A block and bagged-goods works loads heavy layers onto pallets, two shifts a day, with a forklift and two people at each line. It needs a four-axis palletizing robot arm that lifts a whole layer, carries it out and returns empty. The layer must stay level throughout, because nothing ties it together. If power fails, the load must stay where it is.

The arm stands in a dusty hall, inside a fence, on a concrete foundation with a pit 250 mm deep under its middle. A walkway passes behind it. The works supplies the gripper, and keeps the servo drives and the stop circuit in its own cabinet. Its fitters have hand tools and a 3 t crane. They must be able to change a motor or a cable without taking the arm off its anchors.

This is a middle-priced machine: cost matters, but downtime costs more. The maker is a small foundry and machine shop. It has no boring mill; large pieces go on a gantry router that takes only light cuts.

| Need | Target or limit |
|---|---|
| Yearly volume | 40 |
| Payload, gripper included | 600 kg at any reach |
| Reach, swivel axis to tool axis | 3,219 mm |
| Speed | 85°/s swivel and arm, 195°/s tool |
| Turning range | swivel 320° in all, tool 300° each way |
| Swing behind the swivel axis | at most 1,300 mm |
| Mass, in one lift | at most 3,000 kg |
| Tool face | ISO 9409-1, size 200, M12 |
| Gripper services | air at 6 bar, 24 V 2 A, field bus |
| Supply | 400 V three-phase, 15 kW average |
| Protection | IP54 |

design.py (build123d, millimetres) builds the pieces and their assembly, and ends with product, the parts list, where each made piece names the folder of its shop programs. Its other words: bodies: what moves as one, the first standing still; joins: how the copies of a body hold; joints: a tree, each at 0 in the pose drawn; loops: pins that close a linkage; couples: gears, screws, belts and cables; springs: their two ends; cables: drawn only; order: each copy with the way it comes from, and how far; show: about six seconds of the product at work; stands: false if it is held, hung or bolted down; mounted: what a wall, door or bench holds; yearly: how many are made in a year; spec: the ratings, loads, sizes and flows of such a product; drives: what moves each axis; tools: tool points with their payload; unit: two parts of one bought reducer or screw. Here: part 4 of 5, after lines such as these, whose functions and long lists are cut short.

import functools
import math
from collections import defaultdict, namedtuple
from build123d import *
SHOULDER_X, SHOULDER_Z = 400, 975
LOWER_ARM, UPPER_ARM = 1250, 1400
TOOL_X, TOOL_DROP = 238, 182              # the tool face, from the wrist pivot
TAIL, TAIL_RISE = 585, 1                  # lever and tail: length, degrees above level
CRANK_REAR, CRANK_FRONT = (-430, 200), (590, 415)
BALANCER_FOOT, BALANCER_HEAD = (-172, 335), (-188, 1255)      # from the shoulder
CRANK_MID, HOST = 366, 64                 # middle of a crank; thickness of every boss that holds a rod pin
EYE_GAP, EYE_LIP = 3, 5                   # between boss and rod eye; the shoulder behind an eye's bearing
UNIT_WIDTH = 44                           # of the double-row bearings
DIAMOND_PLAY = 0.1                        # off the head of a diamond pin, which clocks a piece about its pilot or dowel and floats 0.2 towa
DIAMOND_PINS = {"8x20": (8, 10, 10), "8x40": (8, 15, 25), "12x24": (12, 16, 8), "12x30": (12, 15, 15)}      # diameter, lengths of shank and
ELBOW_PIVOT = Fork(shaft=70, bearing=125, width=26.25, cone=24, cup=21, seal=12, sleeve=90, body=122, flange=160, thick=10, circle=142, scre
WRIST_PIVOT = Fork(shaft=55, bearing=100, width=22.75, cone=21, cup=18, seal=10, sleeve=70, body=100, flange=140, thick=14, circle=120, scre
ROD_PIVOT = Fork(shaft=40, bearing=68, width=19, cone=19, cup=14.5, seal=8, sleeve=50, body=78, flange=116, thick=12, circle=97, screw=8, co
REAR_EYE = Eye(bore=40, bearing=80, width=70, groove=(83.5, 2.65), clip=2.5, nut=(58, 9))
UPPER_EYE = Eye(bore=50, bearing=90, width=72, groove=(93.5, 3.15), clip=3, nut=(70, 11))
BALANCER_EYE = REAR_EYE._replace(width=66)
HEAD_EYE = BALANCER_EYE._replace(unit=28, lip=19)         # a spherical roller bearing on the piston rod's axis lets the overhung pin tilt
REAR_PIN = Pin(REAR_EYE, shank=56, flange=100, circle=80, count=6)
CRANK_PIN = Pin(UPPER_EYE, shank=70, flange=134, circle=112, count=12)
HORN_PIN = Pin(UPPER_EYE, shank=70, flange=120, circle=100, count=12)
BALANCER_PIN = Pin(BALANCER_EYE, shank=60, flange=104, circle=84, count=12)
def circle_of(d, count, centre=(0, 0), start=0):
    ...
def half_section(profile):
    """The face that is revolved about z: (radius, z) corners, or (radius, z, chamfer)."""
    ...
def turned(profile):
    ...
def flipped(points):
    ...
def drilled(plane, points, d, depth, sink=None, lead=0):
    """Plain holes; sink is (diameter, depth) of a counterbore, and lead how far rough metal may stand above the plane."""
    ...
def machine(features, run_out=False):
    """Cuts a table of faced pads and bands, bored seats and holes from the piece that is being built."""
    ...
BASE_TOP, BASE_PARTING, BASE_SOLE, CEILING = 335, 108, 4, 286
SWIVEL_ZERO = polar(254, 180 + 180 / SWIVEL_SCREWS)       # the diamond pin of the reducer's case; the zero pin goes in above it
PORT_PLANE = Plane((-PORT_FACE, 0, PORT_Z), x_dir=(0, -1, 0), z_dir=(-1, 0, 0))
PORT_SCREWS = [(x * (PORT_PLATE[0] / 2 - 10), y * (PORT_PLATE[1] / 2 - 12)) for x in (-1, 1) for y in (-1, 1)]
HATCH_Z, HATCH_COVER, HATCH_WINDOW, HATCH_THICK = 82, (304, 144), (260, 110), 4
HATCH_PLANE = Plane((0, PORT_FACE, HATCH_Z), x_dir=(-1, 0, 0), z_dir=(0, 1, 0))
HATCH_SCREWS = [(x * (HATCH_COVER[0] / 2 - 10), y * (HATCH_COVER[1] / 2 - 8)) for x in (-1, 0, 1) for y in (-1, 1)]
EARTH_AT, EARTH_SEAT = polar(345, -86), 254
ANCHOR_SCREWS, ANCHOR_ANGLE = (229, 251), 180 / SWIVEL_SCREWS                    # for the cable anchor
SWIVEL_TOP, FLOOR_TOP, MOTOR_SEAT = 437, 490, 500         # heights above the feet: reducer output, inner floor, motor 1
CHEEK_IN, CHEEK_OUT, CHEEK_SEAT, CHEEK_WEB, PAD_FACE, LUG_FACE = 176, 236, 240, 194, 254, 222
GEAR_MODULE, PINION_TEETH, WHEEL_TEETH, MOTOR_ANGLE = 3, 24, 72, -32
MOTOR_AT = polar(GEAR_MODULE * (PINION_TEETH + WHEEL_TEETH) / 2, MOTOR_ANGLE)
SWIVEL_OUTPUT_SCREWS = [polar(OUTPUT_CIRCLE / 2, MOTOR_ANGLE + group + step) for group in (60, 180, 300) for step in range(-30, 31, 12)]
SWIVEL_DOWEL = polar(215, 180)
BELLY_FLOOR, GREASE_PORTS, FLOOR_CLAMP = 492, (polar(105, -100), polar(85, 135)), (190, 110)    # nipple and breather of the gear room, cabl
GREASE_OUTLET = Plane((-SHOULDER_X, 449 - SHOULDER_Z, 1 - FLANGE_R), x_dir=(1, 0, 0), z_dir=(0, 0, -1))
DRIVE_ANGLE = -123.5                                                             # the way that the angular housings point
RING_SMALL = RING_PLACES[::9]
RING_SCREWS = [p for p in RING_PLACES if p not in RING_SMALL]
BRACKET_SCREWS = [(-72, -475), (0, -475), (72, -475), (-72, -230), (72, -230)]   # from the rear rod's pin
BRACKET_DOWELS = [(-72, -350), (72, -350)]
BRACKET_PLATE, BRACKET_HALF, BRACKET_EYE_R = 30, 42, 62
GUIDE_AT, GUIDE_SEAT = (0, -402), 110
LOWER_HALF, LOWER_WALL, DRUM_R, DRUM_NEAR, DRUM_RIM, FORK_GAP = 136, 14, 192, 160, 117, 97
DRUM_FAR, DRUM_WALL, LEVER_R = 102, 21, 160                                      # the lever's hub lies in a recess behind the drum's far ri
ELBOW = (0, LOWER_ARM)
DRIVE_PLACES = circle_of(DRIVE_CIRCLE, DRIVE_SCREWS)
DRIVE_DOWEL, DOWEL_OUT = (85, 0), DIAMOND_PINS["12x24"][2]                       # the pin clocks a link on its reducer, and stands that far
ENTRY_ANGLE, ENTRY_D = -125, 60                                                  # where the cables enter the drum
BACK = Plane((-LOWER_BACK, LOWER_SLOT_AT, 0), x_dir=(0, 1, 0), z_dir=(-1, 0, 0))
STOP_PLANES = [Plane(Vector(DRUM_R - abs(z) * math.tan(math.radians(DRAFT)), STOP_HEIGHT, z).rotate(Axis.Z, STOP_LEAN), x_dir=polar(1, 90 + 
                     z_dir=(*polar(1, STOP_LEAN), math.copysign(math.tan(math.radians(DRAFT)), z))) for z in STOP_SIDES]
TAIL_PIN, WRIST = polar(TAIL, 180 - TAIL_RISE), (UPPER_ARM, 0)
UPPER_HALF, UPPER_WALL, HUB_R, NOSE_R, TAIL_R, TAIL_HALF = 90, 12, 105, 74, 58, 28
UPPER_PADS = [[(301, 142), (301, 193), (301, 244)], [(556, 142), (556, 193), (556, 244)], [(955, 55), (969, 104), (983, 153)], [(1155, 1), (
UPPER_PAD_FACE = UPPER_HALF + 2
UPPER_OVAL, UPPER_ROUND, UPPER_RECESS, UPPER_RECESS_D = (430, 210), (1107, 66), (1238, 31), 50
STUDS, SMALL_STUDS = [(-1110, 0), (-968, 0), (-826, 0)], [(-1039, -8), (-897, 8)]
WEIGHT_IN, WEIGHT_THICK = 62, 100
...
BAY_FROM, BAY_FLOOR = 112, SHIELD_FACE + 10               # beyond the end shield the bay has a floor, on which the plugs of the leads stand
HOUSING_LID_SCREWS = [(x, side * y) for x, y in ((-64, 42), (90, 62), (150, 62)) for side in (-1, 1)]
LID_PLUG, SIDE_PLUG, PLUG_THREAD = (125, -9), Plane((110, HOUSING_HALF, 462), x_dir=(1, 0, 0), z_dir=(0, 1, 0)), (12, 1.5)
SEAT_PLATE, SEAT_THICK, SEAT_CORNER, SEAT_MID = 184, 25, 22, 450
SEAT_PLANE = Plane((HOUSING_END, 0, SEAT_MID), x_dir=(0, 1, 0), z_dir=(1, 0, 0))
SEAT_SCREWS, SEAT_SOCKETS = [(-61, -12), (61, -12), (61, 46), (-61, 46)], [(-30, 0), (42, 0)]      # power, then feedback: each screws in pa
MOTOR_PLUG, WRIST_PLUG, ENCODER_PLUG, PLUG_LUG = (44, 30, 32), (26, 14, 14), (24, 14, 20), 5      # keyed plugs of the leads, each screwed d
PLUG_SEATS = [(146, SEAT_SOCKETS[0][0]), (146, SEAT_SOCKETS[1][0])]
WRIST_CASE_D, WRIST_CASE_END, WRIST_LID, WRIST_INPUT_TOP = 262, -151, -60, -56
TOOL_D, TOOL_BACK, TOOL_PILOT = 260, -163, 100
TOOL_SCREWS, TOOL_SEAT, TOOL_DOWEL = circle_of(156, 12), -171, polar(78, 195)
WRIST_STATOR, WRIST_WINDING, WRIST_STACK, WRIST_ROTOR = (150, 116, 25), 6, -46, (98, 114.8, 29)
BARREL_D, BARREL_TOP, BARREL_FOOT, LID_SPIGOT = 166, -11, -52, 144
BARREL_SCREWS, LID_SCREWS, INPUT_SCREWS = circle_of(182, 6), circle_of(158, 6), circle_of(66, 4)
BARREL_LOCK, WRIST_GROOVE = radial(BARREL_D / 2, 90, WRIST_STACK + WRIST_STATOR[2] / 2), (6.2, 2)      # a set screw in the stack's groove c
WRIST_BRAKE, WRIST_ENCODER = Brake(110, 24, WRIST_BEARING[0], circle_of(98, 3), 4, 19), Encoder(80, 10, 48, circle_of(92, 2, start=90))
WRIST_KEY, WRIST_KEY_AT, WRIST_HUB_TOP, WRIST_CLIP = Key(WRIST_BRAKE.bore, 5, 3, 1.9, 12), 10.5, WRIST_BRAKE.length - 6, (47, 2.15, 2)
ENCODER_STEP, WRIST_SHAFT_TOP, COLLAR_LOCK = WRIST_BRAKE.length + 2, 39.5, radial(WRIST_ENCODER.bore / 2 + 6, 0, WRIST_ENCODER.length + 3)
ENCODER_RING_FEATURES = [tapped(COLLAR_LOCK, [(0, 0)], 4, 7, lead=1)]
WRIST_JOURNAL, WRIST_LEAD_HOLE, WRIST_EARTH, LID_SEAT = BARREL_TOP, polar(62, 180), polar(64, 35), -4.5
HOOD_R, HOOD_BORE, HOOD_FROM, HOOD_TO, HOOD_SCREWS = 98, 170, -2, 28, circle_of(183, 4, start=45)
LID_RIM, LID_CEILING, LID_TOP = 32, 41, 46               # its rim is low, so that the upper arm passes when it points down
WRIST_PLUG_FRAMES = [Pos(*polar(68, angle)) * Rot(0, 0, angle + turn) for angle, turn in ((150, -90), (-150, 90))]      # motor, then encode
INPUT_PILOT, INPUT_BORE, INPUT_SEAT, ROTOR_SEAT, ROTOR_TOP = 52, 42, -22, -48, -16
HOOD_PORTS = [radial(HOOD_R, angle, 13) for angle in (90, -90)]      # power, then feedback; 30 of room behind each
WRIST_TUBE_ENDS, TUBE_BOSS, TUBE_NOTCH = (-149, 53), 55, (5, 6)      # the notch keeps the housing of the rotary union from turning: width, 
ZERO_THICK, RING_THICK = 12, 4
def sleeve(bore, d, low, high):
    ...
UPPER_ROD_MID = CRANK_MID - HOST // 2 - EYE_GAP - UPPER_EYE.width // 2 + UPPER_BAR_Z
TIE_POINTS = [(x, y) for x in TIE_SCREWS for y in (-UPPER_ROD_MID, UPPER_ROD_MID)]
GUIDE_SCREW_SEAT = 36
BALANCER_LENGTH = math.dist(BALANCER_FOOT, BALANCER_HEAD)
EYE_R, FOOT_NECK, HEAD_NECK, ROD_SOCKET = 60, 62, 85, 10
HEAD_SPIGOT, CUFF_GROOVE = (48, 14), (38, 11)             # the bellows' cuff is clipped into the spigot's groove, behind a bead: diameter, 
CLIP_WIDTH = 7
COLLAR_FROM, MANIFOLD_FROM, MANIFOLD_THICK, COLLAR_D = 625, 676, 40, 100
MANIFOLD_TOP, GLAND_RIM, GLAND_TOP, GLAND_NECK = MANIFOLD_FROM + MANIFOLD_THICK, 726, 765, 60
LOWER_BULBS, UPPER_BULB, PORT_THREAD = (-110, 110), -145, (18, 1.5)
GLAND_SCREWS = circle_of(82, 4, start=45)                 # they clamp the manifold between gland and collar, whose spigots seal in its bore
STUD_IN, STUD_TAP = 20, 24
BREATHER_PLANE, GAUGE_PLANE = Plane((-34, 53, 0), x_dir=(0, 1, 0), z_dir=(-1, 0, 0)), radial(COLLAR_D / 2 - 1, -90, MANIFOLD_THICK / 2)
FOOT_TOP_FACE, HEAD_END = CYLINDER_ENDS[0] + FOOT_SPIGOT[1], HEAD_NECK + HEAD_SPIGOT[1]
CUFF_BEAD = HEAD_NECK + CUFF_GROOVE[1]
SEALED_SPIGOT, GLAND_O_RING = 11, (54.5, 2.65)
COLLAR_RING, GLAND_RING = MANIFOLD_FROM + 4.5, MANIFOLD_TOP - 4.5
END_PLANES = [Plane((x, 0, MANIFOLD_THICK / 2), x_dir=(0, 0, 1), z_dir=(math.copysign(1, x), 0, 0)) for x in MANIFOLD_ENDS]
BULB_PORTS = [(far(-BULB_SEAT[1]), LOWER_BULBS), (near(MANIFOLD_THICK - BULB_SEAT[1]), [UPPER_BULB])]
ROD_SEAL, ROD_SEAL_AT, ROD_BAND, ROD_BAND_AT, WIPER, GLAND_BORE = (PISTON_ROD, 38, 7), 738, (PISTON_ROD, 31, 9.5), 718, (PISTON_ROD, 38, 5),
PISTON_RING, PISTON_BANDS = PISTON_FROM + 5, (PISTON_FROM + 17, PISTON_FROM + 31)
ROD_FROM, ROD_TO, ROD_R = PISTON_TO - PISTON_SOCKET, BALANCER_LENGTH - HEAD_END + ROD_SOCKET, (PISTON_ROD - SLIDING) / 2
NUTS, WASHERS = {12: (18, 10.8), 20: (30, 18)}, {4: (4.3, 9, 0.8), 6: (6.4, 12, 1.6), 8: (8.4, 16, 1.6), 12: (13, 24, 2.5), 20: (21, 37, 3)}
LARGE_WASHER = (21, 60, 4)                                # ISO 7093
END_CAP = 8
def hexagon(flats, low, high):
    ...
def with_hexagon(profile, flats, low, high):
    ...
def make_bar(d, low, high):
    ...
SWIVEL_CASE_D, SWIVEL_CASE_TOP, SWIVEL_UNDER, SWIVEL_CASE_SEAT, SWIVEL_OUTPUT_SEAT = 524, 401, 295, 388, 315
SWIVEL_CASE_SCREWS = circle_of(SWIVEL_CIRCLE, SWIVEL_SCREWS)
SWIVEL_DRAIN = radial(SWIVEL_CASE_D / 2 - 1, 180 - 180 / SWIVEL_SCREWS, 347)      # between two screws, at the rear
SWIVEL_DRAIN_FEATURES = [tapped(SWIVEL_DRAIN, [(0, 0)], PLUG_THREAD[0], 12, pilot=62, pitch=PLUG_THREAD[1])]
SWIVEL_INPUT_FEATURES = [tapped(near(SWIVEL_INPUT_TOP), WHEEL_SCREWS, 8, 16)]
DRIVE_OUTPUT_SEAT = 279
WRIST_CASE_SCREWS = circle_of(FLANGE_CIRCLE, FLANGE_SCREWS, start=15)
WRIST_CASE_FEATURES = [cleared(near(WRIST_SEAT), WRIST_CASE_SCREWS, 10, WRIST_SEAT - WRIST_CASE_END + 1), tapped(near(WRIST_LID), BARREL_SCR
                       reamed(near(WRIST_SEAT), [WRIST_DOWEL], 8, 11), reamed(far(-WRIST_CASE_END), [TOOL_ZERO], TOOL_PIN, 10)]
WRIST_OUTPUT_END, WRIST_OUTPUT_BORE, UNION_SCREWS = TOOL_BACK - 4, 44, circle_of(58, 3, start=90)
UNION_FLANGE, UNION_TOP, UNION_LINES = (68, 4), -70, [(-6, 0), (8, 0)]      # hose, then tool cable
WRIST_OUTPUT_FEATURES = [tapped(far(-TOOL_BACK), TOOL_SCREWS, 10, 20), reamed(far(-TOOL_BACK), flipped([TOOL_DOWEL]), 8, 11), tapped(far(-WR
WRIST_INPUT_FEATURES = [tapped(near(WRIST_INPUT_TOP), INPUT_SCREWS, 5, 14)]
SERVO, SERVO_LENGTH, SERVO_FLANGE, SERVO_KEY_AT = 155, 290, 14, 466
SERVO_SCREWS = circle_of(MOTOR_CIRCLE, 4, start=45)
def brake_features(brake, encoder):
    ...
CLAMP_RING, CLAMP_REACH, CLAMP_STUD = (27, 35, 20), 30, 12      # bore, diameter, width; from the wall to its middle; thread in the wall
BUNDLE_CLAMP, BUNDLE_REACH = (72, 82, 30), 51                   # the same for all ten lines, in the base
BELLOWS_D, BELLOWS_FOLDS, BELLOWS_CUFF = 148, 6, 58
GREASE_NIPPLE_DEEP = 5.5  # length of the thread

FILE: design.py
def make_safety_plug():
    """The disc lies in its head, under a baffle cap with two side holes that break the jet."""
    with BuildPart() as plug:
        add(with_hexagon([(0, -12), (PORT_THREAD[0] / 2, -12), (PORT_THREAD[0] / 2, 0), (12.5, 0), (12.5, 16, 1), (0, 16)], 27, 2, 14))
        machine([drilled(radial(13.5, angle, 9), [(0, 0)], 4, 5) for angle in (90, -90)])
    return plug.part


def make_test_coupling():
    return with_hexagon([(0, -12), (PORT_THREAD[0] / 2, -12), (PORT_THREAD[0] / 2, 0), (8, 0), (8, 14), (10, 14), (10, 28, 2), (0, 28)], 22, 0, 9)


def make_pressure_gauge():
    return with_hexagon([(0, -8), (5, -8), (5, 0), (6, 0), (6, 8), (12.5, 8), (12.5, 22, 1), (0, 22)], 13, 0, 6)


def make_breather():
    """An elbow with a sintered filter, which points along +x."""
    with BuildPart() as breather:
        revolve(half_section([(0, -8), (5, -8), (5, 0), (6, 0), (6, 42, 2), (0, 42)]), Axis.Z)
        add([hexagon(12.5, 0, 12), Plane((0, 0, 33), z_dir=(1, 0, 0)).location * make_bar(11, 0, 22)])
    return breather.part


def make_cuff_clip(neck, middle):
    """Drawn up, a little into the cuff."""
    return sleeve(neck + 5.4, neck + 6.6, middle - CLIP_WIDTH / 2, middle + CLIP_WIDTH / 2)


def make_bellows():
    """Folded up, from its cuff on the gland to its cuff behind the bead of the head eye."""
    pitch, rim, root, bead, neck = 9, BELLOWS_D / 2, 18, HEAD_SPIGOT[0] / 2, CUFF_GROOVE[0] / 2
    step = HEAD_NECK + CLIP_WIDTH + 0.4
    cuff = [(r, BALANCER_LENGTH - z) for r, z in ((bead + 3, step), (neck + 3, step), (neck + 3, HEAD_NECK), (neck - 0.5, HEAD_NECK), (neck - 0.5, CUFF_BEAD), (bead, CUFF_BEAD), (bead, HEAD_END), (root, HEAD_END))]
    starts = [GLAND_TOP + pitch * k for k in range(BELLOWS_FOLDS)]
    outside = [point for z in starts for point in ((rim, z + 2.75), (rim, z + 6.25), (root + 3, z + pitch))]
    inside = [point for z in starts for point in ((root, z + 1.5), (rim - 2, z + 4.5), (root, z + 7.5))]
    return turned([(BELLOWS_CUFF / 2, GLAND_TOP - 12), (GLAND_NECK / 2 + 3, GLAND_TOP - 12), (GLAND_NECK / 2 + 3, GLAND_TOP), *outside, (bead + 3, starts[-1] + pitch), *cuff,
                   *inside[::-1], (root, GLAND_TOP), (BELLOWS_CUFF / 2, GLAND_TOP)])


# ---------------------------------------------------------------- where each copy stands, on which body, and the order in which they go together
PLACES, BODIES, JOINS, ORDER = defaultdict(list), defaultdict(list), [], []
HOME, OVER = Location(), Rot(180, 0, 0)
SIDES = {"near": HOME, "far": OVER}
MOUNT = -ANCHOR_TIP                       # the tip of the cable anchor hangs this far below the feet, in a recess of the foundation


def upright(x, z):
    """The frame of a link whose pivot lies at x, z."""
    return Pos(x, 0, z) * Rot(90, 0, 0)


def lift(z):
    return Pos(0, 0, z)


SHOULDER_FRAME = upright(SHOULDER_X, SHOULDER_Z)
ELBOW_FRAME = SHOULDER_FRAME * Pos(*ELBOW)
WRIST_FRAME = ELBOW_FRAME * Pos(*WRIST)
LEVER_FRAME = SHOULDER_FRAME * Rot(0, 0, -TAIL_RISE)
TOOL_FRAME = Pos(SHOULDER_X + UPPER_ARM + TOOL_X, 0, SHOULDER_Z + LOWER_ARM)
MOTOR_FRAME, ANCHOR_FRAME = Pos(*MOTOR_AT), Rot(0, 0, ANCHOR_ANGLE)
PINION_FRAME = MOTOR_FRAME * Rot(0, 0, MOTOR_ANGLE + 180 / PINION_TEETH)
DRIVE_FRAMES = {"Shoulder": SHOULDER_FRAME * Rot(0, 0, DRIVE_ANGLE), "Elbow": SHOULDER_FRAME * Rot(0, 0, DRIVE_ANGLE) * OVER}
BALANCER_LEAN = math.degrees(math.atan2(BALANCER_FOOT[0] - BALANCER_HEAD[0], BALANCER_HEAD[1] - BALANCER_FOOT[1]))
SEAT_FRAME, ENTRY_FRAME = SEAT_PLANE.location, SHOULDER_FRAME * radial(DRUM_R, ENTRY_ANGLE, 0).location
HOOD_SOCKETS = [TOOL_FRAME * port.location * Pos(0, 0, -1.5) * Rot(0, 0, turn) for port, turn in zip(HOOD_PORTS, (0, 180))]      # both plugs point to the rear
BOW_ANGLES = (-30, -30)                   # of the clamps on either side of the wrist pivot, between which the lines sag and then pass over its bush
CLAMPS = {"carousel": Pos(*FLOOR_CLAMP, BELLY_FLOOR), "lower arm": SHOULDER_FRAME * BACK.location * lift(-LOWER_WALL) * OVER,
          "inside": ELBOW_FRAME * Pos(*UPPER_PADS[0][1], UPPER_WALL - UPPER_HALF), "outside": ELBOW_FRAME * Pos(*UPPER_PADS[3][1], -UPPER_PAD_FACE) * Rot(0, 0, BOW_ANGLES[0]) * OVER,
          "wrist": WRIST_FRAME * Pos(*WRIST_WEB_HOLES[0], -WRIST_IN) * Rot(0, 0, BOW_ANGLES[1])}


def spot(frame, *point):
    return [round(v, 3) for v in (frame * Pos(*point)).position]


def mounted(point):
    """Heights are drawn from the feet, and given from the anchor's tip."""
    return [point[0], point[1], point[2] + MOUNT]


def heading(frame, *way):
    return [round(v, 5) for v in (frame * Pos(*way)).position - frame.position]


def place(name, body, *frames):
    copies = [f"{name}-{len(PLACES[name]) + k + 1}" for k in range(len(frames))]
    PLACES[name] += frames
    BODIES[body] += copies
    return copies


def put(steps, copies, frame=HOME, travel=0):
    """They come in along the frame's z, from travel away."""
    steps.append({"put": copies, "from": heading(frame, 0, 0, math.copysign(1, travel)), "travel": abs(travel)} if travel else {"put": copies})
    return copies[0]


def fit(steps, name, body, frame, travel=0, **joins):
    copy = put(steps, place(name, body, frame), frame, travel)
    JOINS.extend([copy, other, how] for how, other in joins.items())
    return copy


def fit_all(steps, name, body, frame, points, travel):
    return put(steps, place(name, body, *(frame * Pos(*point) for point in points)), frame, travel)


def screw(steps, body, size, length, frame, points=((0, 0),), kind="Screw"):
    fit_all(steps, f"{kind} M{size}x{length}", body, frame, points, length + size + 5)


def group(name, steps):
    ORDER.append({"group": name, "steps": steps})
    return [f"@{name}"]


def fit_bearing(steps, name, housing, shaft, frame, travel, seat=None, journal=None):
    outer, inner = place(f"{name} outer ring", housing, frame) + place(f"{name} inner ring", shaft, frame)
    put(steps, [outer, inner], frame, travel)
    JOINS.extend([ring, other, "press"] for ring, other in ((outer, seat), (inner, journal)) if other)
    return outer, inner


def on_radius(point, z):
    """The frame of a diamond pin: its x points away from the pilot's axis."""
    return Pos(*point, z) * Rot(0, 0, math.degrees(math.atan2(point[1], point[0])))


def build_base():
    base = fit(ORDER, "Base", "base", HOME)
    panel, port = [], PORT_PLANE.location
    fit(panel, "Connector plate", "base", port)
    for name, points in (("Panel power socket", POWER_PORTS), ("Panel socket", [WRIST_PORT]), ("Panel signal socket", FEEDBACK_PORTS), ("Tool socket", [TOOL_PORT]), ("Air coupling", [AIR_PORT])):
        fit_all(panel, name, "base", port * lift(PORT_THICK), points, 30)
    put(ORDER, group("connector plate", panel), port, 60)
    screw(ORDER, "base", 6, 20, port * lift(PORT_THICK), PORT_SCREWS)
    fit_earth(ORDER, 8, 16, "base", Pos(*EARTH_AT, EARTH_SEAT))
    fit(ORDER, "Diamond pin 8x40", "base", on_radius(SWIVEL_ZERO, BASE_TOP), 40, press=base)
    put(ORDER, place("Swivel reducer case", "base", HOME) + place("Swivel reducer output", "carousel", HOME) + place("Swivel reducer input", "swivel input", Rot(0, 0, MOTOR_ANGLE)), HOME, 80)
    screw(ORDER, "base", 12, 80, lift(SWIVEL_CASE_SEAT), SWIVEL_CASE_SCREWS)
    fit(ORDER, "Housing plug", "base", SWIVEL_DRAIN.location, 30)
    gear = fit(ORDER, "Centre gear", "swivel input", Rot(0, 0, MOTOR_ANGLE), 40)
    screw(ORDER, "swivel input", 8, 30, Rot(0, 0, MOTOR_ANGLE) * lift(WHEEL_SEAT), WHEEL_SCREWS)
    fit(ORDER, "Swivel seal", "swivel input", lift(SEAL_FLOOR + SWIVEL_SEAL[2]) * OVER, -30, press=gear)      # its lip looks up, into the grease

def build_carousel():
    """The base stands on trestles for this. The tube goes in after the carousel, from below, so that its cone opens the seal's lip."""
    bench, anchor_bench, motor = [], [], []
    carousel = fit(bench, "Carousel", "carousel", SHOULDER_FRAME)
    fit(bench, "Diamond pin 12x30", "carousel", on_radius(SWIVEL_DOWEL, SWIVEL_TOP) * OVER, 40, press=carousel)
    for name, point in zip(("Grease nipple", "Breather"), GREASE_PORTS):
        fit(bench, name, "carousel", Pos(*point, BELLY_FLOOR), 30)
    fit(bench, "Grease plug", "carousel", SHOULDER_FRAME * GREASE_OUTLET.location, 30)
    fit(bench, "Cable clamp", "carousel", CLAMPS["carousel"], 30)
    for side in SIDES.values():
        lug = SHOULDER_FRAME * Pos(*BALANCER_FOOT) * side * lift(LUG_FACE)
        fit(bench, "Foot pin", "carousel", lug, 70)
        screw(bench, "carousel", 8, 20, lug * lift(PIN_SEAT), circle_of(BALANCER_PIN.circle, BALANCER_PIN.count))
    put(ORDER, group("carousel", bench), HOME, 80)
    screw(ORDER, "carousel", 16, 150, lift(SWIVEL_OUTPUT_SEAT) * OVER, flipped(SWIVEL_OUTPUT_SCREWS))
    tube = fit(ORDER, "Swivel tube", "carousel", HOME, -210, glue=carousel)
    fit(ORDER, "Tube liner", "carousel", lift(TUBE_FROM) * OVER, 40, press=tube)
    fit(ORDER, "Cable insert", "carousel", lift(FLOOR_TOP), 50, press=tube)
    fit(anchor_bench, "Cable anchor", "base", ANCHOR_FRAME)
    fit(anchor_bench, "Bundle clamp", "base", ANCHOR_FRAME * Plane.YZ.offset(ANCHOR_R + ANCHOR_THICK).location * Pos(0, ANCHOR_CLAMP), 30)
    put(ORDER, group("cable anchor", anchor_bench), HOME, -300)
    screw(ORDER, "base", 8, 20, ANCHOR_FRAME * lift(CEILING - ANCHOR_THICK) * OVER, [(r, 0) for r in ANCHOR_SCREWS])
    fit(ORDER, "Hatch cover", "base", HATCH_PLANE.location, 40)
    screw(ORDER, "base", 6, 16, HATCH_PLANE.location * lift(HATCH_THICK), HATCH_SCREWS)
    put(motor, place("Swivel motor", "carousel", MOTOR_FRAME) + place("Swivel motor rotor", "swivel rotor", PINION_FRAME))
    fit(motor, "Pinion key", "swivel rotor", PINION_FRAME * key_place(PINION_KEY, SERVO_KEY_AT), 90)
    fit(motor, "Pinion", "swivel rotor", PINION_FRAME, -70)
    fit(motor, "Set screw M8x12", "swivel rotor", PINION_FRAME * SET_SCREW_PLANE.location * lift(PINION_KEY.shaft / 2 + 12 - PINION_HUB_R), 80)
    put(ORDER, group("swivel motor", motor), HOME, 950)
    screw(ORDER, "carousel", 10, 30, MOTOR_FRAME * lift(MOTOR_SEAT + SERVO_FLANGE), SERVO_SCREWS)


def fill_hub(steps, name, pivot, link, body, fork, frame):
    """Cups, cones and seals of an inner link."""
    for side in SIDES.values():
        seat = frame * side * lift(pivot.hub - pivot.seal - pivot.width - 1)
        fit(steps, f"{name} bearing cup", body, seat, 60, press=link)
        fit(steps, f"{name} bearing cone", fork, seat, 60)
        fit(steps, f"{name} seal", body, frame * side * lift(pivot.hub - pivot.seal), 30, press=link)


def close_fork(name, pivot, body, frame, length, kind="Screw"):
    """Bushes with their shims, shaft and locking assemblies of an outer link."""
    faces, bushes, way_in = [frame * side * lift(pivot.face) for side in SIDES.values()], [], pivot.face - pivot.hub + 30
    for face in faces:
        bench = []
        bushes.append(fit(bench, f"{name} bush", body, face))
        fit(bench, f"{name} shim ring", body, face, -way_in)
        put(ORDER, group(f"shimmed {bushes[-1].lower()}", bench), face, way_in)
    for face in faces:
        screw(ORDER, body, pivot.screw, length, face * lift(pivot.thick - bush_sunk(pivot)), bush_points(pivot), kind)
    shaft = fit(ORDER, f"{name} shaft", body, frame, pivot.face + pivot.thick + shaft_profile(pivot)[-1][1] + 10)
    for face, bush in zip(faces, bushes):
        lock = fit(ORDER, f"{name} locking assembly", body, face * lift(pivot.thick - pivot.lock_width), shaft_profile(pivot)[-1][1] - pivot.face + 40, press=shaft)
        JOINS.append([lock, bush, "press"])


def fit_reducer(drive, link, link_frame):
    frame, bench = DRIVE_FRAMES[drive], []
    output = put(bench, place("Drive reducer output", link, link_frame) + place("Drive reducer case", "carousel", frame))
    fit(bench, "Diamond pin 12x24", link, link_frame * on_radius(DRIVE_DOWEL, DRUM_NEAR) * OVER, 30, press=output)
    put(ORDER, group(f"{drive.lower()} reducer", bench), frame, 120)


def fit_lead_plug(steps, name, size, body, frame):
    fit(steps, name, body, frame, 90)
    screw(steps, body, 4, 10, frame * lift(3), [(-size[0] / 2 - PLUG_LUG, 0)])


def fit_earth(steps, size, length, body, frame):
    fit(steps, f"Washer M{size}", body, frame, 30)
    screw(steps, body, size, length, frame * lift(WASHERS[size][2]), kind="Bright screw")


def build_motor(drive):
    """The cartridge. Its seal goes on from the nose, over a cone, after the bearings and before the pinion's key."""
    frame, rotor, bench, rotor_bench = DRIVE_FRAMES[drive], f"{drive.lower()} rotor", [], []
    input_key, hub_key, brake_key = (frame * key_place(*seat) for seat in ROTOR_KEYS)
    shaft = fit(rotor_bench, "Rotor shaft", rotor, frame)
    fit(rotor_bench, "Hub key", rotor, hub_key, 20)
    hub = fit(rotor_bench, "Rotor hub", rotor, frame, 170, glue=shaft)
    fit(rotor_bench, "Drive rotor", rotor, frame * lift(HUB_FROM + 3), 170, glue=hub)
    fit_bearing(rotor_bench, "Motor bearing", "carousel", rotor, frame * lift(INNER_BEARING), -100, journal=shaft)
    fit_bearing(rotor_bench, "Motor bearing", "carousel", rotor, frame * lift(OUTER_BEARING), 130, journal=shaft)
    housing = fit(bench, "Motor housing", "carousel", frame)
    fit(bench, "Drive stator", "carousel", frame * lift(STATOR_FROM), 100, press=housing)
    fit(bench, "Set screw M8x16", "carousel", frame * STATOR_LOCK.location * lift(STATOR_D / 2 - STATOR_GROOVE[1] + 16 - DRUM_D / 2), 30)
    fit(bench, "Wave washer", "carousel", frame * lift(INNER_BEARING - WAVE_ROOM), 110)
    put(bench, group(rotor, rotor_bench), frame, 190)
    shield = fit(bench, "End shield", "carousel", frame, 130)
    screw(bench, "carousel", 5, 20, frame * lift(SHIELD_SEAT), SHIELD_SCREWS)
    fit(bench, "Lead grommet", "carousel", frame * Pos(*LEAD_HOLE, SHIELD_FACE), 30, press=shield)
    fit_earth(bench, 6, 16, "carousel", frame * Pos(*MOTOR_EARTH, SHIELD_FACE))
    fit(bench, "Motor seal", "carousel", frame * lift(MOTOR_NOSE), -80, press=housing)
    fit(bench, "Motor ring", "carousel", frame * lift(MOTOR_RING_AT), -80, press=housing)
    fit(bench, "Input key", rotor, input_key, 20)
    fit(bench, "Drive reducer input", rotor, frame, -70)
    screw(bench, rotor, 8, 25, frame * lift(ROTOR_ENDS[0] - PINION_FLOOR) * OVER)
    brake, encoder = frame * lift(SHIELD_FACE), frame * lift(SHIELD_FACE + SHOULDER_BRAKE.length)
    fit(bench, "Brake key", rotor, brake_key, 20)
    put(bench, place("Drive brake", "carousel", brake) + place("Drive brake hub", rotor, brake), frame, 80)
    screw(bench, "carousel", 6, 50, brake * lift(SHOULDER_BRAKE.seat), BRAKE_SCREWS)
    fit(bench, "Shaft circlip 28", rotor, frame * lift(BRAKE_HUB[1]), 40)
    put(bench, place("Drive encoder ring", rotor, encoder) + place("Drive encoder", "carousel", encoder), frame, 40)
    screw(bench, rotor, 5, 12, encoder * lift(SHOULDER_ENCODER.length - 2))
    screw(bench, "carousel", 4, 10, encoder * lift(3), SHOULDER_ENCODER.screws)
    return group(f"{drive.lower()} motor", bench)


def build_drive(drive, link, link_frame):
    """The leads are plugged in the open bay of the housing, and the lid goes on last."""
    frame, cover_bench, housing_bench = DRIVE_FRAMES[drive], [], []
    screw(ORDER, link, 16, 150, link_frame * lift(DRIVE_OUTPUT_SEAT), DRIVE_PLACES)
    fit(ORDER, "Cover ring", "carousel", frame * lift(CASE_FACE - COVER_GROOVE[1] / 2), 30)
    fit(cover_bench, "Drive cover", "carousel", frame)
    fit_all(cover_bench, "Grease plug", "carousel", frame * lift(COVER_DISC - 1), PLUGS, 80)
    put(ORDER, group(f"{drive.lower()} cover", cover_bench), frame, 40)
    fit(ORDER, "Clamp ring", "carousel", frame * lift(COVER_RIM), 100)
    screw(ORDER, "carousel", 6, 20, frame * lift(COVER_RIM + CLAMP_THICK), RING_SMALL, "Bright screw")
    screw(ORDER, "carousel", 12, 120, frame * lift(COVER_RIM + CLAMP_THICK), RING_SCREWS)
    put(ORDER, build_motor(drive), frame, 140)
    screw(ORDER, "carousel", 8, 120, frame * lift(SHIELD_FACE), MOTOR_TIES)
    seat, lid = frame * SEAT_FRAME, frame * lift(HOUSING_TOP)
    fit(housing_bench, "Brake housing", "carousel", frame)
    fit(housing_bench, "Seat plate", "carousel", seat, 30)
    screw(housing_bench, "carousel", 8, 30, seat * lift(SEAT_THICK - 9), SEAT_SCREWS)
    for name, point in zip(("Angled power socket", "Angled signal socket"), SEAT_SOCKETS):
        fit(housing_bench, name, "carousel", seat * Pos(*point, SEAT_THICK), 30)
    for name, size, point in zip(("Motor plug", "Encoder plug"), (MOTOR_PLUG, ENCODER_PLUG), PLUG_SEATS):
        fit_lead_plug(housing_bench, name, size, "carousel", frame * Pos(*point, BAY_FLOOR))
    fit(housing_bench, "Housing plug", "carousel", frame * SIDE_PLUG.location, 30)
    put(ORDER, group(f"{drive.lower()} housing", housing_bench), frame, 160)
    screw(ORDER, "carousel", 8, 90, frame * lift(HOUSING_TOP - 9), HOUSING_SCREWS)
    fit(ORDER, "Housing lid", "carousel", lid, 30)
    screw(ORDER, "carousel", 5, 16, lid * lift(HOUSING_LID), HOUSING_LID_SCREWS)
    fit(ORDER, "Housing plug", "carousel", lid * Pos(*LID_PLUG, HOUSING_LID), 30)


def build_arms():
    arm_bench, lever_bench, upper_bench = [], [], []
    lever = fit(lever_bench, "Lever", "lever", LEVER_FRAME)
    fill_hub(lever_bench, "Rod", ROD_PIVOT, lever, "lever", "drive rod", SHOULDER_FRAME * Pos(*TAIL_PIN))
    arm = fit(arm_bench, "Lower arm", "lower arm", SHOULDER_FRAME)
    for plane in STOP_PLANES:
        fit(arm_bench, "Stop buffer", "lower arm", SHOULDER_FRAME * plane.location, 40)
    fit(arm_bench, "Cable clamp", "lower arm", CLAMPS["lower arm"], 240)
    fit(arm_bench, "Arm grommet", "lower arm", ENTRY_FRAME, 40, press=arm)
    for side in SIDES.values():
        lug = SHOULDER_FRAME * Pos(*BALANCER_HEAD) * side * lift(ELBOW_PIVOT.face)
        fit(arm_bench, "Head pin", "lower arm", lug, 70)
        screw(arm_bench, "lower arm", 8, 20, lug * lift(PIN_SEAT), circle_of(BALANCER_PIN.circle, BALANCER_PIN.count))
    fit_bearing(arm_bench, "Lever bearing", "lower arm", "lever", SHOULDER_FRAME * lift(-DRUM_FAR), -70, seat=arm)
    put(arm_bench, group("lever", lever_bench), SHOULDER_FRAME, -80)
    fit_reducer("Shoulder", "lower arm", SHOULDER_FRAME)
    ORDER.append({"put": group("lower arm and lever", arm_bench), "path": [[0, DOWEL_OUT + 1, 0], [0, 0, 650]]})
    fit_reducer("Elbow", "lever", LEVER_FRAME * OVER)
    build_drive("Shoulder", "lower arm", SHOULDER_FRAME)
    build_drive("Elbow", "lever", LEVER_FRAME * OVER)
    put(ORDER, place("Drive rod", "drive rod", SHOULDER_FRAME * Pos(*TAIL_PIN)), HOME, 200)
    close_fork("Rod", ROD_PIVOT, "drive rod", SHOULDER_FRAME * Pos(*TAIL_PIN), 16)
    arm = fit(upper_bench, "Upper arm", "upper arm", ELBOW_FRAME)
    fill_hub(upper_bench, "Elbow", ELBOW_PIVOT, arm, "upper arm", "lower arm", ELBOW_FRAME)
    fill_hub(upper_bench, "Wrist", WRIST_PIVOT, arm, "upper arm", "wrist", WRIST_FRAME)
    fill_hub(upper_bench, "Rod", ROD_PIVOT, arm, "upper arm", "drive rod", ELBOW_FRAME * Pos(*TAIL_PIN))
    to_oval = [UPPER_OVAL[0] - UPPER_PADS[0][1][0], 0, UPPER_OVAL[1] - UPPER_PADS[0][1][1]]
    upper_bench.append({"put": place("Cable clamp", "upper arm", CLAMPS["inside"]), "path": [[0, -20, 0], to_oval, [0, -200, 0]]})
    fit(upper_bench, "Cable clamp", "upper arm", CLAMPS["outside"], 30)
    put(ORDER, group("upper arm", upper_bench), HOME, 260)
    close_fork("Elbow", ELBOW_PIVOT, "lower arm", ELBOW_FRAME, 30, "Bright screw")
    close_fork("Rod", ROD_PIVOT, "drive rod", ELBOW_FRAME * Pos(*TAIL_PIN), 16)


def fill_eye(steps, eye, link, body, host, frame):
    """Bearing and circlip of a rod's eye; the frame lies on the lip."""
    fit_bearing(steps, "Head bearing" if eye is HEAD_EYE else f"Rod bearing {eye.bore}", body, host, frame, 80, seat=link)
    fit(steps, f"Circlip {eye.bearing}", body, frame * lift(eye.unit), 40)


def close_eye(eye, link, body, host, frame):
    fit(ORDER, f"Slotted nut M{eye.bore}", host, frame * lift(UNIT_WIDTH), 40)
    fit(ORDER, f"End cap {eye.bearing}", body, frame * lift(eye.width - EYE_LIP - END_CAP), 30, press=link)


def fit_pin(steps, name, pin, body, frame):
    fit(steps, name, body, frame, 140)
    screw(steps, body, 8, 20, frame * lift(PIN_SEAT), circle_of(pin.circle, pin.count))


def build_balancer(name, side):
    cylinder, rod, bench, rod_bench, gland_bench, boot_bench = f"{name} cylinder", f"{name} piston", [], [], [], []
    flat = SHOULDER_FRAME * Pos(*BALANCER_FOOT, BALANCER_MID if side is HOME else -BALANCER_MID) * Rot(0, 0, BALANCER_LEAN)
    axis, turn = flat * Rot(-90, 0, 0), HOME if side is HOME else Rot(0, 180, 0)
    foot, head = flat * turn, flat * Pos(0, BALANCER_LENGTH) * Rot(0, 0, 180) * turn
    tube = fit(bench, "Cylinder tube", cylinder, axis)
    collar = fit(bench, "Cylinder collar", cylinder, axis, 70, weld=tube)
    foot_eye = put(bench, place("Foot eye", cylinder, foot), axis, -30)
    JOINS.append([tube, foot_eye, "weld"])
    fit(bench, "Breather", cylinder, foot * BREATHER_PLANE.location, 50)
    fill_eye(bench, BALANCER_EYE, foot_eye, cylinder, "carousel", foot * lift(BALANCER_EYE.lip - BALANCER_EYE.width / 2))
    fit(rod_bench, "Piston rod", rod, axis)
    fit(rod_bench, "Stud M16x40", rod, axis * lift(ROD_FROM - STUD_IN) * OVER, 40)
    piston = fit(rod_bench, "Piston", rod, axis, -50)
    fit(rod_bench, "Piston ring", rod, axis * lift(PISTON_RING), -40, press=piston)
    rod_bench.append({"put": place("Guide band", rod, *(axis * lift(z + 0.1) for z in PISTON_BANDS)), "in_place": "wound"})
    put(bench, group(f"{name} piston", rod_bench), axis, 620)
    manifold = axis * lift(MANIFOLD_FROM)
    fit(bench, "Gland ring", cylinder, axis * lift(COLLAR_RING), 200, press=collar)
    fit(bench, "Manifold", cylinder, manifold, 200)
    gland = fit(gland_bench, "Gland", cylinder, axis)
    fit(gland_bench, "Gland ring", cylinder, axis * lift(GLAND_RING), -20, press=gland)
    gland_bench.append({"put": place("Rod guide band", cylinder, axis * lift(ROD_BAND_AT + 0.1)), "in_place": "wound"})
    fit(gland_bench, "Piston rod seal", cylinder, axis * lift(ROD_SEAL_AT), 40)
    fit(gland_bench, "Wiper", cylinder, axis * lift(GLAND_TOP - WIPER[2]), 20, press=gland)
    put(bench, group(f"{name} gland", gland_bench), axis, 160)
    screw(bench, cylinder, 10, 70, axis * lift(GLAND_RIM), GLAND_SCREWS)
    bellows = fit(boot_bench, "Bellows", cylinder, axis, press=gland)
    fit(boot_bench, "Cuff clip", cylinder, axis, -20, clamp=bellows)
    put(bench, group(f"{name} bellows", boot_bench), axis, 110)
    fit(bench, "Stud M16x40", rod, axis * lift(ROD_TO + STUD_IN), 40)
    head_eye = put(bench, place("Head eye", rod, head), axis, 50)      # the rod is drawn out for this, so that a spanner reaches its flats above the bellows
    bench.append({"put": place("Head cuff clip", rod, axis), "in_place": "wound"})
    fill_eye(bench, HEAD_EYE, head_eye, rod, "lower arm", head * lift(HEAD_EYE.lip - HEAD_EYE.width / 2))
    for plane, xs in BULB_PORTS:
        fit_all(bench, "Accumulator", cylinder, manifold * plane.location, [(x, 0) for x in xs], 30)
    fit(bench, "Test coupling", cylinder, manifold * END_PLANES[0].location * lift(-1), 30)
    fit(bench, "Oil plug", cylinder, manifold * END_PLANES[1].location * lift(-1), 30)
    fit(bench, "Pressure gauge", cylinder, manifold * GAUGE_PLANE.location, 30)
    put(ORDER, group(f"{name} balancer", bench), foot, 150)
    for host, at, eye in (("carousel", BALANCER_FOOT, BALANCER_EYE), ("lower arm", BALANCER_HEAD, HEAD_EYE)):
        end = SHOULDER_FRAME * Pos(*at) * side * lift(BALANCER_IN + eye.lip + eye.unit)
        fit(ORDER, "Pin end plate", host, end, 40)
        screw(ORDER, host, 6, 20, end * lift(END_PLATE), PIN_END_SCREWS)


def build_wrist():
    """The hood comes with its sockets; the leads are plugged while it is open, and the lid goes on last."""
    bench, drive, hood_bench, lid_bench, flange_bench, tool = [], [], [], [], [], TOOL_FRAME
    reducer = place("Wrist reducer case", "wrist", tool) + place("Wrist reducer output", "flange", tool) + place("Wrist reducer input", "wrist rotor", tool)
    put(drive, reducer)
    fit(drive, "Diamond pin 8x20", "wrist", tool * on_radius(WRIST_DOWEL, WRIST_SEAT), 40, press=reducer[0])
    barrel = fit(drive, "Wrist motor barrel", "wrist", tool, 30)
    screw(drive, "wrist", 6, 20, tool * lift(BARREL_FOOT), BARREL_SCREWS)
    fit(drive, "Wrist stator", "wrist", tool * lift(WRIST_STACK) * Rot(0, 0, -90), 70, press=barrel)
    fit(drive, "Set screw M6x10", "wrist", tool * BARREL_LOCK.location * lift(WRIST_STATOR[0] / 2 - WRIST_GROOVE[1] + 10 - BARREL_D / 2), 30)
    shaft = fit(drive, "Wrist rotor shaft", "wrist rotor", tool, 70)
    screw(drive, "wrist rotor", 5, 45, tool * lift(INPUT_SEAT), INPUT_SCREWS)
    fit(drive, "Wrist rotor", "wrist rotor", tool * lift(ROTOR_SEAT), 100, glue=shaft)
    fit_bearing(drive, "Wrist motor bearing", "wrist", "wrist rotor", tool * lift(WRIST_JOURNAL), 60, journal=shaft)
    fit(drive, "Wrist shield", "wrist", tool, 60)
    screw(drive, "wrist", 4, 16, tool * lift(LID_SEAT), LID_SCREWS)
    fit(drive, "Wrist key", "wrist rotor", tool * key_place(WRIST_KEY, WRIST_KEY_AT), 20)
    put(drive, place("Wrist brake hub", "wrist rotor", tool) + place("Wrist brake", "wrist", tool), tool, 50)
    screw(drive, "wrist", 4, 30, tool * lift(WRIST_BRAKE.seat), WRIST_BRAKE.screws)
    fit(drive, "Shaft circlip 50", "wrist rotor", tool * lift(WRIST_HUB_TOP), 40)
    encoder = tool * lift(WRIST_BRAKE.length)
    put(drive, place("Wrist encoder ring", "wrist rotor", encoder) + place("Wrist encoder", "wrist", encoder), tool, 30)
    fit(drive, "Set screw M4x6", "wrist rotor", encoder * COLLAR_LOCK.location, 20)
    screw(drive, "wrist", 4, 10, encoder * lift(3), WRIST_ENCODER.screws)
    fit_earth(drive, 4, 10, "wrist", tool * Pos(*WRIST_EARTH))
    for name, size, frame in zip(("Wrist motor plug", "Encoder plug"), (WRIST_PLUG, ENCODER_PLUG), WRIST_PLUG_FRAMES):
        fit_lead_plug(drive, name, size, "wrist", tool * frame)
    fit(hood_bench, "Wrist hood", "wrist", tool)
    for name, socket in zip(("Angled socket", "Angled signal socket"), HOOD_SOCKETS):
        fit(hood_bench, name, "wrist", socket, 20)
    lid = fit(lid_bench, "Wrist lid", "wrist", tool)
    tube = fit(lid_bench, "Wrist tube", "wrist", tool, -60, glue=lid)
    fit(lid_bench, "Hose grommet", "wrist", tool * lift(TUBE_BOSS), 20, press=tube)
    fit(bench, "Wrist frame", "wrist", WRIST_FRAME)
    fit(bench, "Cable clamp", "wrist", CLAMPS["wrist"], 30)
    put(bench, group("wrist drive", drive), tool, -150)
    screw(bench, "wrist", 10, 90, tool * lift(WRIST_CASE_END) * OVER, WRIST_CASE_SCREWS)
    put(bench, group("wrist hood", hood_bench), tool, 220)
    put(bench, group("wrist lid", lid_bench), tool, 220)
    screw(bench, "wrist", 5, 45, tool * lift(LID_RIM), HOOD_SCREWS)
    put(bench, place("Rotary union rotor", "flange", tool) + place("Rotary union housing", "wrist", tool), tool, -120)
    screw(bench, "flange", 4, 12, tool * lift(WRIST_OUTPUT_END - UNION_FLANGE[1]) * OVER, flipped(UNION_SCREWS))
    flange = fit(flange_bench, "Tool flange", "flange", tool)
    fit(flange_bench, "Diamond pin 8x20", "flange", tool * on_radius(TOOL_DOWEL, TOOL_BACK), 30, press=flange)
    put(bench, group("tool flange", flange_bench), tool, -30)
    screw(bench, "flange", 10, 25, tool * lift(TOOL_SEAT) * OVER, TOOL_SCREWS)
    zero = tool * Pos(ZERO_BOSS - TOOL_X, 0, ZERO_SEAT)
    fit(bench, "Zero plate", "wrist", zero, 20)
    screw(bench, "wrist", 8, 20, zero * lift(ZERO_THICK - 8.5))
    fit(bench, "Cable ring", "wrist", WRIST_FRAME * lift(-WRIST_WEB - RING_THICK), -50)
    screw(bench, "wrist", 6, 16, WRIST_FRAME * OVER * lift(WRIST_WEB + RING_THICK), flipped(RING_HOLES))
    for side in SIDES.values():
        fit_pin(bench, "Horn pin", HORN_PIN, "wrist", WRIST_FRAME * Pos(*CRANK_FRONT) * side * lift(HORN_IN) * OVER)
        for step in bench[-2:]:                           # down between the horns, then outward
            inward = step.pop("travel") + HORN_IN - WRIST_IN
            step["path"] = [[inward * v for v in step.pop("from")], [0, 0, 200]]
    put(ORDER, group("wrist", bench), Rot(0, 90, 0), 300)
    close_fork("Wrist", WRIST_PIVOT, "wrist", WRIST_FRAME, 20)

def build_levelling(name, side):
    crank, rear = f"{name} crank", f"{name} rear rod"
    rod_bench, crank_bench, bracket_bench, rear_bench = [], [], [], []
    outer, inner = CRANK_MID + HOST / 2, CRANK_MID - HOST / 2
    front = ELBOW_FRAME * Pos(*CRANK_FRONT) * side
    eyes = [(crank, front * lift(outer - PIN_SHOULDER) * OVER), ("wrist", front * Pos(UPPER_ARM, 0, HORN_IN + PIN_SHOULDER))]
    rod = fit(rod_bench, "Upper rod", "upper rods", front * lift(UPPER_ROD_MID))
    for host, lip in eyes:
        fill_eye(rod_bench, UPPER_EYE, rod, "upper rods", host, lip)
    put(ORDER, group(f"{name} upper rod", rod_bench), front, 90)
    close_eye(UPPER_EYE, rod, "upper rods", *eyes[1])
    elbow = ELBOW_FRAME * side
    fit(ORDER, "Spacer foot", "lower arm", elbow * lift(CRANK_SEAT - SPACER_LENGTH - SPACER_FOOT), 250)
    fit(ORDER, "Crank spacer", "lower arm", elbow * lift(CRANK_SEAT - SPACER_LENGTH), 250)
    casting = fit(crank_bench, "Bell crank", crank, ELBOW_FRAME * lift(CRANK_MID if side is HOME else -CRANK_MID))
    holder = fit(crank_bench, "Seal holder", crank, elbow * lift(inner) * OVER, 30)
    screw(crank_bench, crank, 6, 20, elbow * lift(inner - CRANK_CAP_SEAT) * OVER, CRANK_CAP_SCREWS)
    fit(crank_bench, "Crank seal", crank, elbow * lift(inner - CRANK_CAP_THICK + CRANK_SEAL[2]) * OVER, 30, press=holder)
    fit_bearing(crank_bench, "Crank bearing", crank, "lower arm", elbow * lift(CRANK_SEAT), 80, seat=casting)
    pins = [frame * Pos(*CRANK_REAR) * side for frame in (SHOULDER_FRAME, ELBOW_FRAME)]
    fit_pin(crank_bench, "Rear pin", REAR_PIN, crank, pins[1] * lift(inner) * OVER)
    put(ORDER, group(crank, crank_bench), elbow, 90)
    fit(ORDER, "Elbow end plate", "lower arm", elbow * lift(CRANK_SEAT + UNIT_WIDTH), 40)
    screw(ORDER, "lower arm", 8, 20, elbow * lift(CRANK_SEAT + UNIT_WIDTH + END_PLATE), ELBOW_END_SCREWS)
    fit(ORDER, "Crank cap", crank, elbow * lift(outer), 40)
    screw(ORDER, crank, 6, 20, elbow * lift(outer + CRANK_CAP_SEAT), CRANK_CAP_SCREWS, "Bright screw")
    fit_pin(ORDER, "Crank pin", CRANK_PIN, crank, front * lift(outer))
    close_eye(UPPER_EYE, rod, "upper rods", *eyes[0])
    sole = SHOULDER_FRAME * Pos(*CRANK_REAR) * (HOME if side is HOME else Rot(0, 180, 0)) * lift(CHEEK_SEAT)
    fit(bracket_bench, "Anchor bracket", "carousel", sole)
    fit_pin(bracket_bench, "Rear pin", REAR_PIN, "carousel", pins[0] * lift(inner) * OVER)
    fit(bracket_bench, "Hose guide", "carousel", sole * Pos(*GUIDE_AT, GUIDE_SEAT), 30)
    screw(bracket_bench, "carousel", 12, 55, sole * Pos(*GUIDE_AT, GUIDE_SEAT + GUIDE_SCREW_SEAT))
    fit(ORDER, "Dowel 8x40", "carousel", sole * Pos(*BRACKET_DOWELS[0], -15), 40, press="Carousel-1")
    fit(ORDER, "Diamond pin 8x40", "carousel", sole * Pos(*BRACKET_DOWELS[1]), 40, press="Carousel-1")
    put(ORDER, group(f"{name} bracket", bracket_bench), sole, 60)
    fit_all(ORDER, "Black washer M20", "carousel", sole * lift(BRACKET_PLATE), BRACKET_SCREWS, 60)
    screw(ORDER, "carousel", 20, 65, sole * lift(BRACKET_PLATE + WASHERS[20][2]), BRACKET_SCREWS)
    eyes = [(host, pin * lift(inner + PIN_SHOULDER)) for host, pin in zip(("carousel", crank), pins)]
    rod = fit(rear_bench, "Rear rod", rear, SHOULDER_FRAME * Pos(*CRANK_REAR) * Rot(0, 0, 90) * side * lift(outer + EYE_GAP + REAR_EYE.width / 2))
    for host, lip in eyes:
        fill_eye(rear_bench, REAR_EYE, rod, rear, host, lip)
    put(ORDER, group(rear, rear_bench), elbow, 90)
    for host, lip in eyes:
        close_eye(REAR_EYE, rod, rear, host, lip)


def build_tie_and_weights():
    tie = Pos(*spot(ELBOW_FRAME, *CRANK_FRONT))
    fit(ORDER, "Tie plate", "upper rods", tie * lift(TIE_FACE), 60)
    fit_all(ORDER, "Washer M12", "upper rods", tie * OVER * lift(TIE_FACE), TIE_POINTS, 20)
    screw(ORDER, "upper rods", 12, 110, tie * OVER * lift(TIE_FACE + WASHERS[12][2]), TIE_POINTS, "Bright screw")
    face = WEIGHT_IN + WEIGHT_THICK
    fit_all(ORDER, "Stud M20x380", "lever", LEVER_FRAME * lift(190), STUDS, 280)
    fit_all(ORDER, "Stud M12x360", "lever", LEVER_FRAME * lift(180), SMALL_STUDS, 280)
    for side, low, travel in ((HOME, WEIGHT_IN, 150), (OVER, -face, -150)):
        fit(ORDER, "Counterweight", "lever", LEVER_FRAME * lift(low), travel)
        for washer, size, thick, points in (("Large washer M20", 20, LARGE_WASHER[2], STUDS), ("Washer M12", 12, WASHERS[12][2], SMALL_STUDS)):
            points = points if side is HOME else flipped(points)
            fit_all(ORDER, washer, "lever", LEVER_FRAME * side * lift(face), points, 50)
            fit_all(ORDER, f"Nut M{size}", "lever", LEVER_FRAME * side * lift(face + thick), points, 50)


def placed(name, piece):
    return [lift(MOUNT) * frame * piece for frame in PLACES[name]]


build_base()
build_carousel()
build_arms()
for side_name, side_frame in SIDES.items():
    build_balancer(side_name, side_frame)
build_wrist()
for side_name, side_frame in SIDES.items():
    build_levelling(side_name, side_frame)
build_tie_and_weights()


# ---------------------------------------------------------------- pieces, cables and joints of the product
GREY, BLACK, RED = "#c9cdd8 paint", "black paint", "#e01812 paint"
BLACKENED, ANODISED, BRIGHT = "blackened steel", "black", "zinc steel"
IRON, CAST_ALLOY, ALLOY, C45, CHROME_MOLY, SHAFTING, MILD, S355, GEAR_STEEL = (
    "ductile iron", "aluminium A356", "aluminium 6061-T6", "steel C45", "alloy steel 42CrMo4", "hardened shaft steel", "mild steel S235", "structural steel S355", "case-hardening steel 16MnCr5")
MADE = {
    ("cast iron", BLACK): ["Base"],
    (IRON, GREY): ["Carousel", "Anchor bracket", "Lower arm", "Upper arm", "Lever", "Drive rod"],
    (CAST_ALLOY, GREY): ["Bell crank", "Rear rod", "Upper rod", "Wrist frame"],
    (CAST_ALLOY, BLACK): ["Drive cover"],
    (IRON, BLACK): ["Motor housing"],
    (S355, GREY): ["Wrist motor barrel"],
    (ALLOY, GREY): ["Wrist shield", "Wrist hood", "Wrist lid"],
    (ALLOY, ANODISED): ["End shield", "Brake housing", "Housing lid", "Seal holder", "Crank cap", "Hose guide"],
    (C45, BLACKENED): ["Elbow bush", "Wrist bush", "Rod bush", "Crank spacer", "Spacer foot"],
    (IRON, BLACKENED): ["Gland"],
    (IRON, "steel"): ["Piston"],
    (C45, "steel"): ["Swivel tube", "Rotor hub", "Rotor shaft", "Wrist rotor shaft"],
    (CHROME_MOLY, BLACKENED): ["Rear pin", "Crank pin", "Horn pin", "Foot pin", "Head pin", "Tool flange"],
    (SHAFTING, BLACKENED): ["Elbow shaft", "Wrist shaft", "Rod shaft"],
    (SHAFTING, "chrome"): ["Piston rod"],
    (GEAR_STEEL, "steel"): ["Centre gear", "Pinion"],
    (MILD, "steel"): ["Elbow shim ring", "Wrist shim ring", "Rod shim ring"],
    (MILD, RED): ["Counterweight"],
    (MILD, GREY): ["Tie plate"],
    (MILD, BRIGHT): ["Clamp ring", "Wrist tube"],
    (S355, BRIGHT): ["Cable anchor"],
    (MILD, BLACKENED): ["Connector plate", "Seat plate", "Elbow end plate", "Pin end plate", "Zero plate", "Cable ring"],
    (S355, BLACK): ["Foot eye", "Head eye", "Cylinder tube", "Cylinder collar", "Manifold"],
    (MILD, BLACK): ["Hatch cover"]}
PIECES = {name: {"folder": name.lower().replace(" ", "_"), "material": material, "finish": finish} for (material, finish), names in MADE.items() for name in names}


def thread(male, size, start, end):
    return [{"male": male, "d": size[0], "pitch": size[1], "from": [0, 0, start], "to": [0, 0, end]}]


def tapped_holes(features):
    return [{"male": False, "d": f.d, "pitch": f.pitch, "from": spot(f.plane.location, *point), "to": spot(f.plane.location, *point, -f.depth)} for f in features if f.kind == "tap" for point in f.points]


def buy(bought, *parts, material="steel"):
    """Each part is (name, finish, grams), and its threads if it has any."""
    for name, finish, grams, *threads in parts:
        PIECES[name] = {"bought": bought, "material": material, "finish": finish, "grams": grams, **({"threads": threads[0]} if threads else {})}


for piece_name in PLACES:
    for kind, standard, colour in (("Screw", "ISO4762", BLACKENED), ("Bright screw", "ISO4762", BRIGHT), ("Set screw", "ISO4026", BLACKENED), ("Stud", "ROD", BRIGHT), ("Nut", "ISO4032", BRIGHT),
                                   ("Washer", "ISO7089", BRIGHT), ("Black washer", "ISO7089", BLACKENED), ("Dowel", "ISO2338", "steel")):
        if piece_name.startswith(f"{kind} "):
            PIECES[piece_name] = {"bought": f"{standard} {piece_name.split()[-1]}", "finish": colour}
PIECES.update({name: {"bought": "ORING {}x{}".format(*size)} for name, size in (("Gland ring", GLAND_O_RING), ("Cover ring", COVER_RING), ("Motor ring", MOTOR_RING))})
buy("hollow cycloidal reducer 70:1, 6,000 N m, with main bearings", ("Swivel reducer case", "steel", 52000, tapped_holes(SWIVEL_DRAIN_FEATURES)), ("Swivel reducer output", "steel", 96000), ("Swivel reducer input", "steel", 14000, tapped_holes(SWIVEL_INPUT_FEATURES)))
buy("cycloidal reducer 210:1, 8,000 N m, with main bearings and a loose input pinion", ("Drive reducer case", "steel", 28000), ("Drive reducer output", "steel", 58000), ("Drive reducer input", "steel", 700))
buy("hollow cycloidal reducer 100:1, 700 N m, with main bearings", ("Wrist reducer case", "#dcdcda paint", 15000, tapped_holes(WRIST_CASE_FEATURES)),
    ("Wrist reducer output", BLACKENED, 11000, tapped_holes(WRIST_OUTPUT_FEATURES)), ("Wrist reducer input", "steel", 2500, tapped_holes(WRIST_INPUT_FEATURES)))
buy("servo motor 400 V, 36 N m, 3,000 rpm, flange FF165, with 24 V brake and absolute encoder", ("Swivel motor", BLACK, 26000), ("Swivel motor rotor", "steel", 8000))
buy("frameless servo motor 230 x 64, 400 V, 48 N m, 3,000 rpm", ("Drive stator", "copper", 8000), ("Drive rotor", "nickel", 3500))
buy("frameless servo motor 150 x 25, 400 V, 9 N m, 3,300 rpm", ("Wrist stator", "copper", 1600), ("Wrist rotor", "nickel", 600))
buy("permanent-magnet holding brake 100 N m, 24 V 35 W", ("Drive brake", BLACKENED, 3600, tapped_holes(brake_features(SHOULDER_BRAKE, SHOULDER_ENCODER))), ("Drive brake hub", "steel", 500))
buy("hollow spring-applied brake 12 N m, 24 V 15 W", ("Wrist brake", BLACKENED, 900, tapped_holes(brake_features(WRIST_BRAKE, WRIST_ENCODER))), ("Wrist brake hub", "steel", 250))
buy("absolute multiturn encoder 58, bore 14, 23 bit, 10 V", ("Drive encoder", "aluminium", 180), ("Drive encoder ring", "steel", 70))
buy("absolute multiturn ring encoder 80, bore 48, 20 bit, 10 V", ("Wrist encoder", "aluminium", 90), ("Wrist encoder ring", "steel", 110, tapped_holes(ENCODER_RING_FEATURES)))
for piece_name, bought_as, mass in (("Motor bearing", "ball bearing 6007-2RS, 35 x 62 x 14", 160), ("Wrist motor bearing", "ball bearing 61810-2RS, 50 x 65 x 7", 52), ("Lever bearing", "sealed spherical roller bearing 23024-2RS C3, 120 x 180 x 46", 4100),
                                    ("Rod bearing 40", "sealed double-row taper roller bearing 40 x 80 x 44", 900), ("Rod bearing 50", "sealed double-row taper roller bearing 50 x 90 x 44", 1100),
                                    ("Crank bearing", "double-row taper roller bearing 70 x 120 x 44", 1900), ("Head bearing", "sealed spherical roller bearing 22208-2RS, 40 x 80 x 28", 570)):
    buy(bought_as, (f"{piece_name} outer ring", "steel", mass // 2), (f"{piece_name} inner ring", "steel", mass // 2))
for piece_name, number, fork, mass in (("Elbow", 30214, ELBOW_PIVOT, 1250), ("Wrist", 30211, WRIST_PIVOT, 700), ("Rod", 32008, ROD_PIVOT, 270)):
    buy(f"tapered roller bearing ISO 355 {number}, {fork.shaft} x {fork.bearing} x {fork.width}", (f"{piece_name} bearing cup", "steel", mass // 3), (f"{piece_name} bearing cone", "steel", 2 * mass // 3))
    buy(f"radial lip seal DIN 3760 {fork.sleeve} x {fork.bearing} x {fork.seal}, NBR", (f"{piece_name} seal", "black rubber", mass // 20), material="rubber NBR")
    buy(f"shaft locking assembly {fork.shaft} x {fork.lock} x {fork.lock_width} with clamping screws", (f"{piece_name} locking assembly", BLACKENED if fork is ELBOW_PIVOT else "steel", 12 * fork.shaft))
for piece_name, sizes, colour, rubber in (("Swivel seal", SWIVEL_SEAL, "black rubber", "FKM"), ("Motor seal", MOTOR_SEAL, "black rubber", "FKM"), ("Crank seal", CRANK_SEAL, "#1c1ca8 plastic", "NBR")):
    buy("radial lip seal DIN 3760 {} x {} x {}, {}".format(*sizes, rubber), (piece_name, colour, sizes[0] // 2), material=f"rubber {rubber}")
for rod_eye in (REAR_EYE, UPPER_EYE):
    buy(f"bore circlip DIN 472 {rod_eye.bearing} x {rod_eye.clip}, groove {rod_eye.groove[0]} x {rod_eye.groove[1]}", (f"Circlip {rod_eye.bearing}", BLACKENED, 25), material="spring steel")
    PIECES[f"Circlip {rod_eye.bearing}"]["flexible"] = True
    buy(f"self-locking slotted nut M{rod_eye.bore}x1.5 with a polyamide insert, size KM{rod_eye.bore // 5}, for a socket spanner", (f"Slotted nut M{rod_eye.bore}", "steel", 3 * rod_eye.bore, thread(False, (rod_eye.bore, NUT_PITCH), 0, rod_eye.nut[1])))
    buy(f"sealing end cap {rod_eye.bearing} x {END_CAP}, rubber on steel", (f"End cap {rod_eye.bearing}", "#585858 plastic", 60), material="rubber NBR")
for piece_name, key in (("Pinion key", PINION_KEY), ("Input key", INPUT_KEY), ("Hub key", HUB_KEY), ("Brake key", BRAKE_KEY)):
    buy(f"parallel key DIN6885 A {key.width} x {key.height} x {key.length}, steel C45", (piece_name, "steel", key.width * key.height * key.length // 130))
buy("wave washer 54 x 61 x 0.5 for a 62 bearing, 4 high when free, 300 N", ("Wave washer", BLACKENED, 3), material="spring steel")
buy("shaft circlip DIN 471 28 x 1.5, groove 26.6 x 1.6", ("Shaft circlip 28", BLACKENED, 3), material="spring steel")
buy("shaft circlip DIN 471 50 x 2, groove 47 x 2.15", ("Shaft circlip 50", BLACKENED, 10), material="spring steel")
buy("stud bolt DIN 976-1 M16 x 40, class 10.9", ("Stud M16x40", BLACKENED, 53, thread(True, (16, 2), 0, -2 * STUD_IN)))
for (pin_size, (pin_d, pin_in, pin_out)), mass in zip(DIAMOND_PINS.items(), (6, 12, 19, 22)):
    buy(f"diamond dowel pin, hardened and ground, press shank {pin_d} p6 x {pin_in}, relieved head {pin_d - DIAMOND_PLAY:g} x {pin_out}", (f"Diamond pin {pin_size}", "steel", mass))
buy("low parallel key DIN 6885-3 A 5 x 3 x 12, steel C45", ("Wrist key", "steel", 1.3))
PIECES["Wave washer"]["flexible"] = PIECES["Shaft circlip 28"]["flexible"] = PIECES["Shaft circlip 50"]["flexible"] = True
buy("grease nipple M10x1, DIN 71412 A, straight", ("Grease nipple", BRIGHT, 6.1, thread(True, (10, 1), -GREASE_NIPPLE_DEEP, 0)), material="zinc steel")
buy("rubber-lined hinged cable clamp 27 on a stud M6", ("Cable clamp", BLACKENED, 45, thread(True, (6, 1), CLAMP_REACH / 3, -CLAMP_STUD)))
buy("rubber-lined hinged cable clamp 72 on a stud M8", ("Bundle clamp", BLACKENED, 220, thread(True, (8, 1.25), BUNDLE_REACH / 5, -ANCHOR_THICK)))
for piece_name, bought_as, mass in (("Hose grommet", "34 bore, a 12 hose and a 7 cable", 15), ("Arm grommet", "60 bore and four lines", 85), ("Cable insert", "78 bore and ten lines", 130), ("Lead grommet", "18 bore and a 10 lead", 4)):
    buy(f"split rubber grommet for a {bought_as}, NBR", (piece_name, "black rubber", mass), material="rubber NBR")
buy("polyurethane cable protection bush with a bell mouth, for a 78 bore", ("Tube liner", "black rubber", 35), material="TPU")
buy("large or penny washer ISO7093 M20, 60 x 4, zinc steel", ("Large washer M20", BRIGHT, 78))
buy("screw plug DIN908 M20x1.5, steel, hexagon socket 10", ("Grease plug", BRIGHT, 40, thread(True, (20, 1.5), 0, -14)))
buy("short collared screw plug M12x1.5 x 8, collar 17 x 4, zinc steel", ("Housing plug", BRIGHT, 12, thread(True, PLUG_THREAD, 0, -8)))
buy("hydraulic safety plug M18x1.5 with a rupture disc for 300 bar, a baffle cap and a captive seal", ("Oil plug", BLACKENED, 80, thread(True, PORT_THREAD, 0, -12)))
buy("miniature pressure gauge 25, 0 to 400 bar, M10x1 with captive seal", ("Pressure gauge", BLACKENED, 30, thread(True, (10, 1), 0, -8)))
buy("hydraulic test and filling coupling M18x1.5, 400 bar", ("Test coupling", BLACKENED, 90, thread(True, PORT_THREAD, 0, -12)))
buy("breather elbow M10x1 with sintered filter", ("Breather", BLACKENED, 45, thread(True, (10, 1), 0, -8)))
buy("diaphragm accumulator 0.75 litre, 330 bar, M18x1.5 with captive seal", ("Accumulator", BLACK, 4000, thread(True, PORT_THREAD, 0, -11)))
buy("polyurethane lip ring for a 28 piston rod, 28 x 38 x 7, 400 bar", ("Piston rod seal", "black rubber", 4), material="TPU")
